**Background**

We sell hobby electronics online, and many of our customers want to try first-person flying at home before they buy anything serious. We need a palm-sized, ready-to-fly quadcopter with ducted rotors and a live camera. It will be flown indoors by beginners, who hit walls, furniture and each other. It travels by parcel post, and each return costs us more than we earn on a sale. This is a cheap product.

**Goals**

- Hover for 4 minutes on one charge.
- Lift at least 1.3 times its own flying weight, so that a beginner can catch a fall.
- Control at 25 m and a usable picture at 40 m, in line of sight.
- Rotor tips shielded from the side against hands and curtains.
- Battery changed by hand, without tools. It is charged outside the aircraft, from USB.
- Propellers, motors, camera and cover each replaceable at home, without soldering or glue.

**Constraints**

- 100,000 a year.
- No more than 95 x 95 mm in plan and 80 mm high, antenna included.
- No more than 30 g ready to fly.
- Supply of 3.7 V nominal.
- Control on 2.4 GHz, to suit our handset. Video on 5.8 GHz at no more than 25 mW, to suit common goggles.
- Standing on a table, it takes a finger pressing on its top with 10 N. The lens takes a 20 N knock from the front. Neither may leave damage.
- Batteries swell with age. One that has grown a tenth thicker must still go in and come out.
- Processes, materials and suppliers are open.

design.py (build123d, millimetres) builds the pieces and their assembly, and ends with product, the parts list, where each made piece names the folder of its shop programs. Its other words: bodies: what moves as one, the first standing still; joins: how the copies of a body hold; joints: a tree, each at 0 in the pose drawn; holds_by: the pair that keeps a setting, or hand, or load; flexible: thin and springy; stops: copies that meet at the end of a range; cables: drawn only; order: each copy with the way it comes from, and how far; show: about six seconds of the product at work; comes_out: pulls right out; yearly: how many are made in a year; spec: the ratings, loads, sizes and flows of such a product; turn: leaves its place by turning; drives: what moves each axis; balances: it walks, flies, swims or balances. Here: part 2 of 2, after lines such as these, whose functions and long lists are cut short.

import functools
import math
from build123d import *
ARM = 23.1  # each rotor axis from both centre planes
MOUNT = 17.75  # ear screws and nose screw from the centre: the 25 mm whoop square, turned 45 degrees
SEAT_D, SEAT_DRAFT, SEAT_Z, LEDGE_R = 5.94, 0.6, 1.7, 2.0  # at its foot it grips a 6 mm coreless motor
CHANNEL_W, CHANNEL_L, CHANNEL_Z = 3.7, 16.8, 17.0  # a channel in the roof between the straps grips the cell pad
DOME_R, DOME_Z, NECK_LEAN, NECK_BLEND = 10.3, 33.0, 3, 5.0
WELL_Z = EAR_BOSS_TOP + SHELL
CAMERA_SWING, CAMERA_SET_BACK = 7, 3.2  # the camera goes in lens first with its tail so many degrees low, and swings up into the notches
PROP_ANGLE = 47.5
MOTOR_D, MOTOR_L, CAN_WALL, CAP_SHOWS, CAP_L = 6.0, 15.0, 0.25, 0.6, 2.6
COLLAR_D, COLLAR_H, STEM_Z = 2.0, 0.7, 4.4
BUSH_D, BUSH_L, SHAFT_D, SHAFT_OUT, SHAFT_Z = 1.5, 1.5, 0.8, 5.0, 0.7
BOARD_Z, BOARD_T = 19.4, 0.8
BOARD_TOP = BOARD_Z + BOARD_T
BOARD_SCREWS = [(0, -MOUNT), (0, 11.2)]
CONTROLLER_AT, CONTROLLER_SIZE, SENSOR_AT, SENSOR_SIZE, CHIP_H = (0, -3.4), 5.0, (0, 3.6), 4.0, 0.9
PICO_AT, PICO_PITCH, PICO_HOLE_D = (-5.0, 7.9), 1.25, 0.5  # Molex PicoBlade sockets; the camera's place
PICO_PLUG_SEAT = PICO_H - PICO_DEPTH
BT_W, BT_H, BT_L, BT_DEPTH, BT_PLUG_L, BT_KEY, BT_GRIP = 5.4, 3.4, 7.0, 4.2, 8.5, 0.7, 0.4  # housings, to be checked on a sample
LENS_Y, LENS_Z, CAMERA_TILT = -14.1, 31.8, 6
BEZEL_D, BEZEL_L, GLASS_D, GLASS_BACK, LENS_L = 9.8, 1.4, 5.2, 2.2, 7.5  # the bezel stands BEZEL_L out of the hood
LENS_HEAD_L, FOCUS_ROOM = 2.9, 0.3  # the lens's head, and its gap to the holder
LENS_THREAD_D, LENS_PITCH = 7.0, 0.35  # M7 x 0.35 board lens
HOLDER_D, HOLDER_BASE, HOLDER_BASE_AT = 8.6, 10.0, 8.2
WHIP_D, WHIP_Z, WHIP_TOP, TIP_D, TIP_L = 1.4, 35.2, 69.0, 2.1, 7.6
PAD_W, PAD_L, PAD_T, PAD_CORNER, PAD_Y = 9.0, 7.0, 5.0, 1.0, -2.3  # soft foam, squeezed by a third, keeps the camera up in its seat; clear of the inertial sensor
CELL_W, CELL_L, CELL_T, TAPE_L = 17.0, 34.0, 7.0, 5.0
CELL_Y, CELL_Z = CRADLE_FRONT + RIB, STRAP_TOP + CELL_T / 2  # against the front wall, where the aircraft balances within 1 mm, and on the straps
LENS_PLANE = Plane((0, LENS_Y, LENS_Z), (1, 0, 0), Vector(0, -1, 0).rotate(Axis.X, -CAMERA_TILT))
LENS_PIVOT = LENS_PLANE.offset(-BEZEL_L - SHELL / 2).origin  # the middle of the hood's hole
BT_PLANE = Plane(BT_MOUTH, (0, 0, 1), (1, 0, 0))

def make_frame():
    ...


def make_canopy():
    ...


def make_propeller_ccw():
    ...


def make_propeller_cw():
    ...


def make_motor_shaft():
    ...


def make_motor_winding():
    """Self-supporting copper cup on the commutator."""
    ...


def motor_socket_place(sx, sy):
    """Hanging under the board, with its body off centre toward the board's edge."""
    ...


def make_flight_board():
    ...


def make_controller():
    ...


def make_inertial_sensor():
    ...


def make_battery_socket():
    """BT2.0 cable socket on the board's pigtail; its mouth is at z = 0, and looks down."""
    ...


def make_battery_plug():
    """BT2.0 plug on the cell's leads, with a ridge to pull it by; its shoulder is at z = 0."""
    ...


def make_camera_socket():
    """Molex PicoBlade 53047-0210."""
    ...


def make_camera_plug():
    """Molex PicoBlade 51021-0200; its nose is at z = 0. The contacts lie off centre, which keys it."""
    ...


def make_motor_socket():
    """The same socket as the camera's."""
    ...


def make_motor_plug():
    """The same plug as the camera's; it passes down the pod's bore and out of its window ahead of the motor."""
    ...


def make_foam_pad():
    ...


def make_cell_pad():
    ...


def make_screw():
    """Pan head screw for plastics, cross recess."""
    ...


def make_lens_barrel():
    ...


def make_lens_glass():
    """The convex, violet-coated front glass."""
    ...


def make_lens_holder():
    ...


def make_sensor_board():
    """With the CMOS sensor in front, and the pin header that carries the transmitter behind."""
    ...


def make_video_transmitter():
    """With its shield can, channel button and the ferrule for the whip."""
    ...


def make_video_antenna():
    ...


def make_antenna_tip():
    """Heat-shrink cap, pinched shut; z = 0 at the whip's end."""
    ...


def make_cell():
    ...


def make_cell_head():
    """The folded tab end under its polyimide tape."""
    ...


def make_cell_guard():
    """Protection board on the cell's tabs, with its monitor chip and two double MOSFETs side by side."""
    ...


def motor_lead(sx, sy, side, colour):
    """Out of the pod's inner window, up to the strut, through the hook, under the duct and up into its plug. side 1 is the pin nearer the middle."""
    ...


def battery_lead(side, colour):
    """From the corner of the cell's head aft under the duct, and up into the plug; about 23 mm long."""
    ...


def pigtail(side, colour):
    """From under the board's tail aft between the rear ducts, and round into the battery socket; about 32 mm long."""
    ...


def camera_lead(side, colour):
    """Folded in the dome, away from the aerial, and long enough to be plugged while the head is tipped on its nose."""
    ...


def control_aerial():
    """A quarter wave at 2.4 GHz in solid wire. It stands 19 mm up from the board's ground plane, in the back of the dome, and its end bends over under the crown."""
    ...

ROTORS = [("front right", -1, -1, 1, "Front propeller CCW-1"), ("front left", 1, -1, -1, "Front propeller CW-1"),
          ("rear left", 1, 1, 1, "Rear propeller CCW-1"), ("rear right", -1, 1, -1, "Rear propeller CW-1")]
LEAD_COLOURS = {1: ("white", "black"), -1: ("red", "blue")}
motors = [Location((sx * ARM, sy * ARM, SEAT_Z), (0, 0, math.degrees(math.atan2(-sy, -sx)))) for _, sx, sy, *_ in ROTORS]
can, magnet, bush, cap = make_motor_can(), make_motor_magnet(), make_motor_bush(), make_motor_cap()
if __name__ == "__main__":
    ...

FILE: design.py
    shaft, winding, screw, ccw, cw = make_motor_shaft(), make_motor_winding(), make_screw(), make_propeller_ccw(), make_propeller_cw()
    camera, connector, motor_sockets = LENS_PLANE.location, BT_PLANE.location, [motor_socket_place(sx, sy) for _, sx, sy, *_ in ROTORS]
    motor_socket, motor_plug = make_motor_socket(), make_motor_plug()
    assembly = Compound(children=[
        Location() * make_frame(),  # Frame-1
        Location() * make_canopy(),  # Canopy-1
        Location((-ARM, -ARM, 0), (0, 0, PROP_ANGLE)) * ccw,  # Front propeller CCW-1
        Location((ARM, -ARM, 0), (0, 0, -PROP_ANGLE)) * cw,  # Front propeller CW-1
        Location((ARM, ARM, 0), (0, 0, PROP_ANGLE)) * ccw,  # Rear propeller CCW-1
        Location((-ARM, ARM, 0), (0, 0, -PROP_ANGLE)) * cw,  # Rear propeller CW-1
        *[at * can for at in motors],  # Motor can
        *[at * magnet for at in motors],  # Motor magnet
        *[at * Pos(0, 0, z) * bush for at in motors for z in (STEM_Z, MOTOR_L + COLLAR_H - BUSH_L)],  # Motor bush
        *[at * cap for at in motors],  # Motor cap
        *[at * shaft for at in motors],  # Motor shaft
        *[at * winding for at in motors],  # Motor winding
        Location((0, 0, BOARD_Z)) * make_flight_board(),  # Flight board-1
        Location((*CONTROLLER_AT, BOARD_TOP)) * make_controller(),  # Controller-1
        Location((*SENSOR_AT, BOARD_TOP)) * make_inertial_sensor(),  # Inertial sensor-1
        connector * make_battery_socket(),  # Battery socket-1
        Location((*PICO_AT, BOARD_TOP)) * make_camera_socket(),  # Camera socket-1
        Location((*PICO_AT, BOARD_TOP + PICO_PLUG_SEAT)) * make_camera_plug(),  # Camera plug-1
        *[at * motor_socket for at in motor_sockets],  # Motor socket
        *[at * Pos(0, 0, PICO_PLUG_SEAT) * motor_plug for at in motor_sockets],  # Motor plug
        Location((0, PAD_Y, BOARD_TOP + CHIP_H)) * make_foam_pad(),  # Foam pad-1
        Location((0, 0, CHANNEL_Z)) * make_cell_pad(),  # Cell pad-1
        *[Location((x, y, BOARD_TOP)) * screw for x, y in BOARD_SCREWS],  # Screw
        *[Location((side * MOUNT, 0, WELL_Z)) * screw for side in (-1, 1)],  # Screw
        camera * make_lens_barrel(),  # Lens barrel-1
        camera * make_lens_glass(),  # Lens glass-1
        camera * make_lens_holder(),  # Lens holder-1
        camera * make_sensor_board(),  # Sensor board-1
        camera * make_video_transmitter(),  # Video transmitter-1
        Location((0, 0, WHIP_Z)) * make_video_antenna(),  # Video antenna-1
        Location((0, 0, WHIP_TOP)) * make_antenna_tip(),  # Antenna tip-1
        Location((0, CELL_Y, CELL_Z)) * make_cell(),  # Cell-1
        Location((0, CELL_Y, CELL_Z)) * make_cell_head(),  # Cell head-1
        Location((0, CELL_Y, CELL_Z)) * make_cell_guard(),  # Cell protection board-1
        connector * make_battery_plug(),  # Battery plug-1
    ])

MOTOR = ("coreless DC flight motor 6 x 15, shaft 0.8 x 5, 3.7 V, 14000 rpm per volt, 1.2 ohm, 1.1 A running; "
         "set of two clockwise (red plus, blue) and two anticlockwise (white plus, black)")
CAMERA = "FPV camera 800 TVL with focused M7 x 0.35 lens, 25 mW 5.8 GHz video transmitter and whip, 3.7 V 0.25 A"
CELL = "lithium polymer cell 701732, 3.7 V 260 mAh 25C, 50C burst, with protection board that trips at 9 A"
PICO_SOCKET, PICO_PLUG = "socket Molex PicoBlade 53047-0210, 2 poles", "plug Molex PicoBlade 51021-0200, 2 poles"
ABOVE, BELOW, BEHIND = [0, 0, 1], [0, 0, -1], [0, 1, 0]
FOUR = range(1, 5)
CELL_COPIES = ["Cell-1", "Cell head-1", "Cell protection board-1"]


def motor_copies(n):
    return [f"Motor {part}-{n}" for part in ("can", "magnet", "cap", "shaft", "winding")] + [f"Motor bush-{2 * n - 1}", f"Motor bush-{2 * n}"]


def lens_thread(male, start, end):
    return [{"male": male, "d": LENS_THREAD_D, "pitch": LENS_PITCH, "from": [0, 0, -start], "to": [0, 0, -end]}]


product = {
    "name": "Ducted quadcopter",
    "yearly": 100000,
    "pieces": {
        "Frame": {"folder": "frame", "material": "PP", "finish": "#222224 plastic"},
        "Canopy": {"folder": "canopy", "material": "ABS", "finish": "#29292b plastic"},
        "Front propeller CCW": {"folder": "propeller_ccw", "material": "PA6", "finish": "#f5251c plastic"},
        "Front propeller CW": {"folder": "propeller_cw", "material": "PA6", "finish": "#f5251c plastic"},
        "Rear propeller CCW": {"folder": "propeller_ccw", "material": "PA6", "finish": "#222224 plastic"},
        "Rear propeller CW": {"folder": "propeller_cw", "material": "PA6", "finish": "#222224 plastic"},
        "Flight board": {"folder": "flight_board", "material": "FR4", "finish": "green plastic"},
        "Foam pad": {"folder": "foam_pad", "material": "foam", "finish": "white foam"},
        "Cell pad": {"folder": "cell_pad", "material": "foam", "finish": "black foam"},
        "Motor can": {"bought": MOTOR, "material": "steel", "finish": "chrome", "grams": 0.6},
        "Motor magnet": {"bought": MOTOR, "material": "steel", "finish": "blackened steel", "grams": 0.8},
        "Motor bush": {"bought": MOTOR, "material": "sintered bronze", "finish": "brass", "grams": 0.01},
        "Motor cap": {"bought": MOTOR, "material": "PA6", "finish": "white plastic", "grams": 0.05},
        "Motor shaft": {"bought": MOTOR, "material": "stainless steel 420", "finish": "chrome", "grams": 0.09},
        "Motor winding": {"bought": MOTOR, "material": "copper", "finish": "copper", "grams": 0.24},
        "Controller": {"bought": "microcontroller STM32F031K6U6, QFN-32", "finish": "black plastic", "grams": 0.06},
        "Inertial sensor": {"bought": "gyro and accelerometer MPU-6050, QFN-24", "finish": "black plastic", "grams": 0.04},
        "Battery socket": {"bought": "cable socket BT2.0 on a pigtail, 2 poles, 2.0 mm pitch, 9 A", "material": "PA6", "finish": "white plastic", "grams": 0.17},
        "Battery plug": {"bought": "plug BT2.0, 2 poles, 2.0 mm pitch, 9 A", "material": "PA6", "finish": "white plastic", "grams": 0.14},
        "Camera socket": {"bought": PICO_SOCKET, "material": "PA6", "finish": "#e8dcb8 plastic", "grams": 0.06},
        "Camera plug": {"bought": PICO_PLUG, "material": "PA6", "finish": "white plastic", "grams": 0.04},
        "Motor socket": {"bought": PICO_SOCKET, "material": "PA6", "finish": "#e8dcb8 plastic", "grams": 0.06},
        "Motor plug": {"bought": PICO_PLUG, "material": "PA6", "finish": "white plastic", "grams": 0.04},
        "Screw": {"bought": "TAPPING 1.4x4"},
        "Lens barrel": {"bought": CAMERA, "material": "PC", "finish": "#111112 plastic", "grams": 0.5, "threads": lens_thread(True, LENS_HEAD_L, LENS_L)},
        "Lens glass": {"bought": CAMERA, "material": "glass", "finish": "#4a4278 plastic", "grams": 0.1},
        "Lens holder": {"bought": CAMERA, "material": "ABS", "finish": "black plastic", "grams": 0.3, "threads": lens_thread(False, LENS_HEAD_L + FOCUS_ROOM, HOLDER_BASE_AT + 1)},
        "Sensor board": {"bought": CAMERA, "material": "FR4", "finish": "green plastic", "grams": 0.7},
        "Video transmitter": {"bought": CAMERA, "material": "FR4", "finish": "#1d3f7a plastic", "grams": 1.3},
        "Video antenna": {"bought": CAMERA, "material": "PVC", "finish": "#2b2b2d plastic", "grams": 0.2, "flexible": True},  # coaxial cable in a sleeve
        "Antenna tip": {"bought": "heat-shrink end cap 2 x 8", "material": "PVC", "finish": "#f5251c plastic", "grams": 0.02},
        "Cell": {"bought": CELL, "finish": "aluminium", "grams": 6.8},
        "Cell head": {"bought": CELL, "finish": "#d9a915 plastic", "grams": 0.3},
        "Cell protection board": {"bought": CELL, "material": "FR4", "finish": "green plastic", "grams": 0.2},
    },
    "bodies": {"airframe": ["Frame-1"], "cell": CELL_COPIES,
               **{name + " rotor": [prop, f"Motor shaft-{n}", f"Motor winding-{n}"] for n, (name, *_, prop) in enumerate(ROTORS, 1)}},
    "joins": [
        *[[f"Motor can-{n}", "Frame-1", "press"] for n in FOUR],
        *[[prop, f"Motor shaft-{n}", "press"] for n, (*_, prop) in enumerate(ROTORS, 1)],
        *[[part, "Flight board-1", "solder"] for part in ("Controller-1", "Inertial sensor-1", "Camera socket-1", *(f"Motor socket-{n}" for n in FOUR))],
        ["Foam pad-1", "Controller-1", "glue"],  # self-adhesive
        ["Cell pad-1", "Frame-1", "press"],
        ["Lens glass-1", "Lens barrel-1", "glue"],
        ["Lens barrel-1", "Lens holder-1", "glue"],  # the camera's maker locks the focus with a drop on the thread
        ["Video antenna-1", "Video transmitter-1", "solder"],
        ["Antenna tip-1", "Video antenna-1", "press"],  # shrunk on with hot air
        ["Camera plug-1", "Camera socket-1", "press"],  # held by its contacts and friction lock
        *[[f"Motor plug-{n}", f"Motor socket-{n}", "press"] for n in FOUR],  # likewise
        ["Battery plug-1", "Battery socket-1", "press"],  # held by its contacts and pulled by hand
        ["Cell head-1", "Cell-1", "glue"],  # the pouch's own end, taped
    ],
    "joints": [
        *[{"name": name, "type": "hinge", "on": "airframe", "moves": name + " rotor", "at": [sx * ARM, sy * ARM, SEAT_Z + MOTOR_L], "axis": [0, 0, turning]} for name, sx, sy, turning, _ in ROTORS],
        {"name": "cell", "type": "slide", "on": "airframe", "moves": "cell", "at": [0, 0, CELL_Z], "axis": BEHIND, "range": [0, CELL_L], "comes_out": True, "holds_by": ["Cell pad-1", "Cell-1"]},
    ],
    "stops": [{"joint": "cell", "at": 0, "between": ["Cell-1", "Frame-1"]}],
    # Direct drive, 0.65 mN m per A; 2.0 mN m and 3.1 A stalled. A rotor takes 0.41 mN m to hover at 26,500 rpm.
    # At full throttle it takes 0.6 mN m at 31,500 rpm and lifts 10 g: 40 g in all, 1.4 times the weight.
    "drives": [{"joint": name, "by": [f"Motor can-{n}", f"Motor shaft-{n}"], "rated": 0.0006, "peak": 0.002, "speed": 31500 * 6, "brake": False} for n, (name, *_) in enumerate(ROTORS, 1)],
    "balances": True,
    # Rails:
    #   VBAT  3.7 V from the cell (6.5 A at 25C, 13 A in bursts) by the battery leads, the 9 A connector and the pigtail J1;
    #         3.2 A in hover (4.9 minutes), 4.5 A at full throttle when fresh, 6.5 A for a moment on a step from hover to full
    #   +3V0  from the regulator U4 (250 mA), 30 mA: controller U1, inertial sensor U2 (I2C), radio U3 (SPI), LEDs
    # Motors: front right Q1, R12, J3; front left Q2, R13, J4; rear left Q3, R14, J5; rear right Q4, R15, J6. Each has a 5 A low-side MOSFET,
    #   a flyback diode, a 15 milliohm shunt and its own leads and plug, 1.05 A at full throttle. They have no brakes or encoders.
    # Limits: U1 reads the four shunts. One motor may take its 3.1 A peak, but the sum is held to 7.5 A, under the connector's rating and the
    #   cell's 9 A trip. A motor that stays over 2 A for 0.2 s is jammed and is cut, with its winding 25 K warmer.
    # Camera and transmitter: VBAT, 0.25 A, by J2 and the camera leads. Control aerial: J7.
    # Stop: the battery plug is the switch, and the cell's protection board the fuse. The gates are pulled low, so the motors stand unless U1 drives them.
    # U1's firmware, which levels the aircraft, keeps these limits and cuts the motors on loss of signal or a flat cell, is left out
    "cables": [
        *[motor_lead(sx, sy, side * sx * sy, colour) for _, sx, sy, turning, _ in ROTORS for side, colour in zip((1, -1), LEAD_COLOURS[turning])],
        battery_lead(-1, "red"), battery_lead(1, "black"),
        pigtail(-1, "red"), pigtail(1, "black"),
        camera_lead(-1, "red"), camera_lead(1, "black"),
        control_aerial(),
    ],
    "order": [
        {"put": ["Frame-1"]},
        {"put": ["Cell pad-1"], "from": BELOW, "travel": 20},
        *[{"put": motor_copies(n), "from": ABOVE, "travel": 25} for n in FOUR],
        {"group": "board", "steps": [
            {"put": ["Flight board-1"]},
            {"put": ["Controller-1", "Inertial sensor-1", "Camera socket-1"], "from": ABOVE, "travel": 8},
            {"put": [f"Motor socket-{n}" for n in FOUR], "from": BELOW, "travel": 8}]},
        {"put": ["@board"], "from": ABOVE, "travel": 15},
        {"put": ["Battery socket-1"], "from": BEHIND, "travel": 20},  # its pigtail and the aerial are soldered to the board beforehand
        {"put": ["Screw-1", "Screw-2"], "from": ABOVE, "travel": 12},
        {"put": ["Foam pad-1"], "from": ABOVE, "travel": 10},
        {"group": "head", "steps": [
            {"put": ["Canopy-1"]},
            {"put": ["Lens barrel-1", "Lens glass-1", "Lens holder-1", "Sensor board-1", "Video transmitter-1", "Video antenna-1"],
             "turn": {"at": list(LENS_PIVOT), "axis": [-1, 0, 0], "angle": CAMERA_SWING},
             "path": [list(LENS_PLANE.z_dir.rotate(Axis.X, -CAMERA_SWING) * -CAMERA_SET_BACK), [0, 0, -55]]},
            {"put": ["Antenna tip-1"], "from": ABOVE, "travel": 10}]},
        {"put": ["Camera plug-1"], "from": ABOVE, "travel": 10},  # one hand plugs it while the other holds the head
        {"put": ["@head"], "from": ABOVE, "travel": 25},
        {"put": ["Screw-3", "Screw-4"], "from": ABOVE, "travel": 25},
        {"put": [f"Motor plug-{n}" for n in FOUR], "from": BELOW, "travel": 20},  # with their leads in the hooks
        {"put": [prop for *_, prop in ROTORS], "from": ABOVE, "travel": 12},
        {"put": CELL_COPIES, "from": BEHIND, "travel": 60},
        {"put": ["Battery plug-1"], "path": [[-BT_DEPTH - 0.5, 0, 0], [0, 20, 0]]},
    ],
    "show": [
        {"light": True, "seconds": 0.5},
        *[{"move": dict(zip([name for name, *_ in ROTORS], angles)), "seconds": seconds, "steady": True} for angles, seconds in (
            ((360, 360, 360, 360), 1), ((1440, 1440, 1440, 1440), 1.5), ((2160, 2160, 2880, 2880), 1.5), ((3600, 2880, 4320, 3600), 1.5))],
    ],
    "spec": {"size": [83, 83, 70], "grams": 28, "volts": 3.7, "watts": 11.8, "run_hours": 0.081,
             # A finger that holds it down on its feet, and a knock on the lens
             "loads": [{"on": "Canopy-1", "newtons": 10, "way": BELOW, "at": [0, -3, DOME_Z + DOME_R - 0.5]},
                       {"on": "Lens barrel-1", "newtons": 20, "way": BEHIND, "at": [0, LENS_Y, LENS_Z]}]},
}
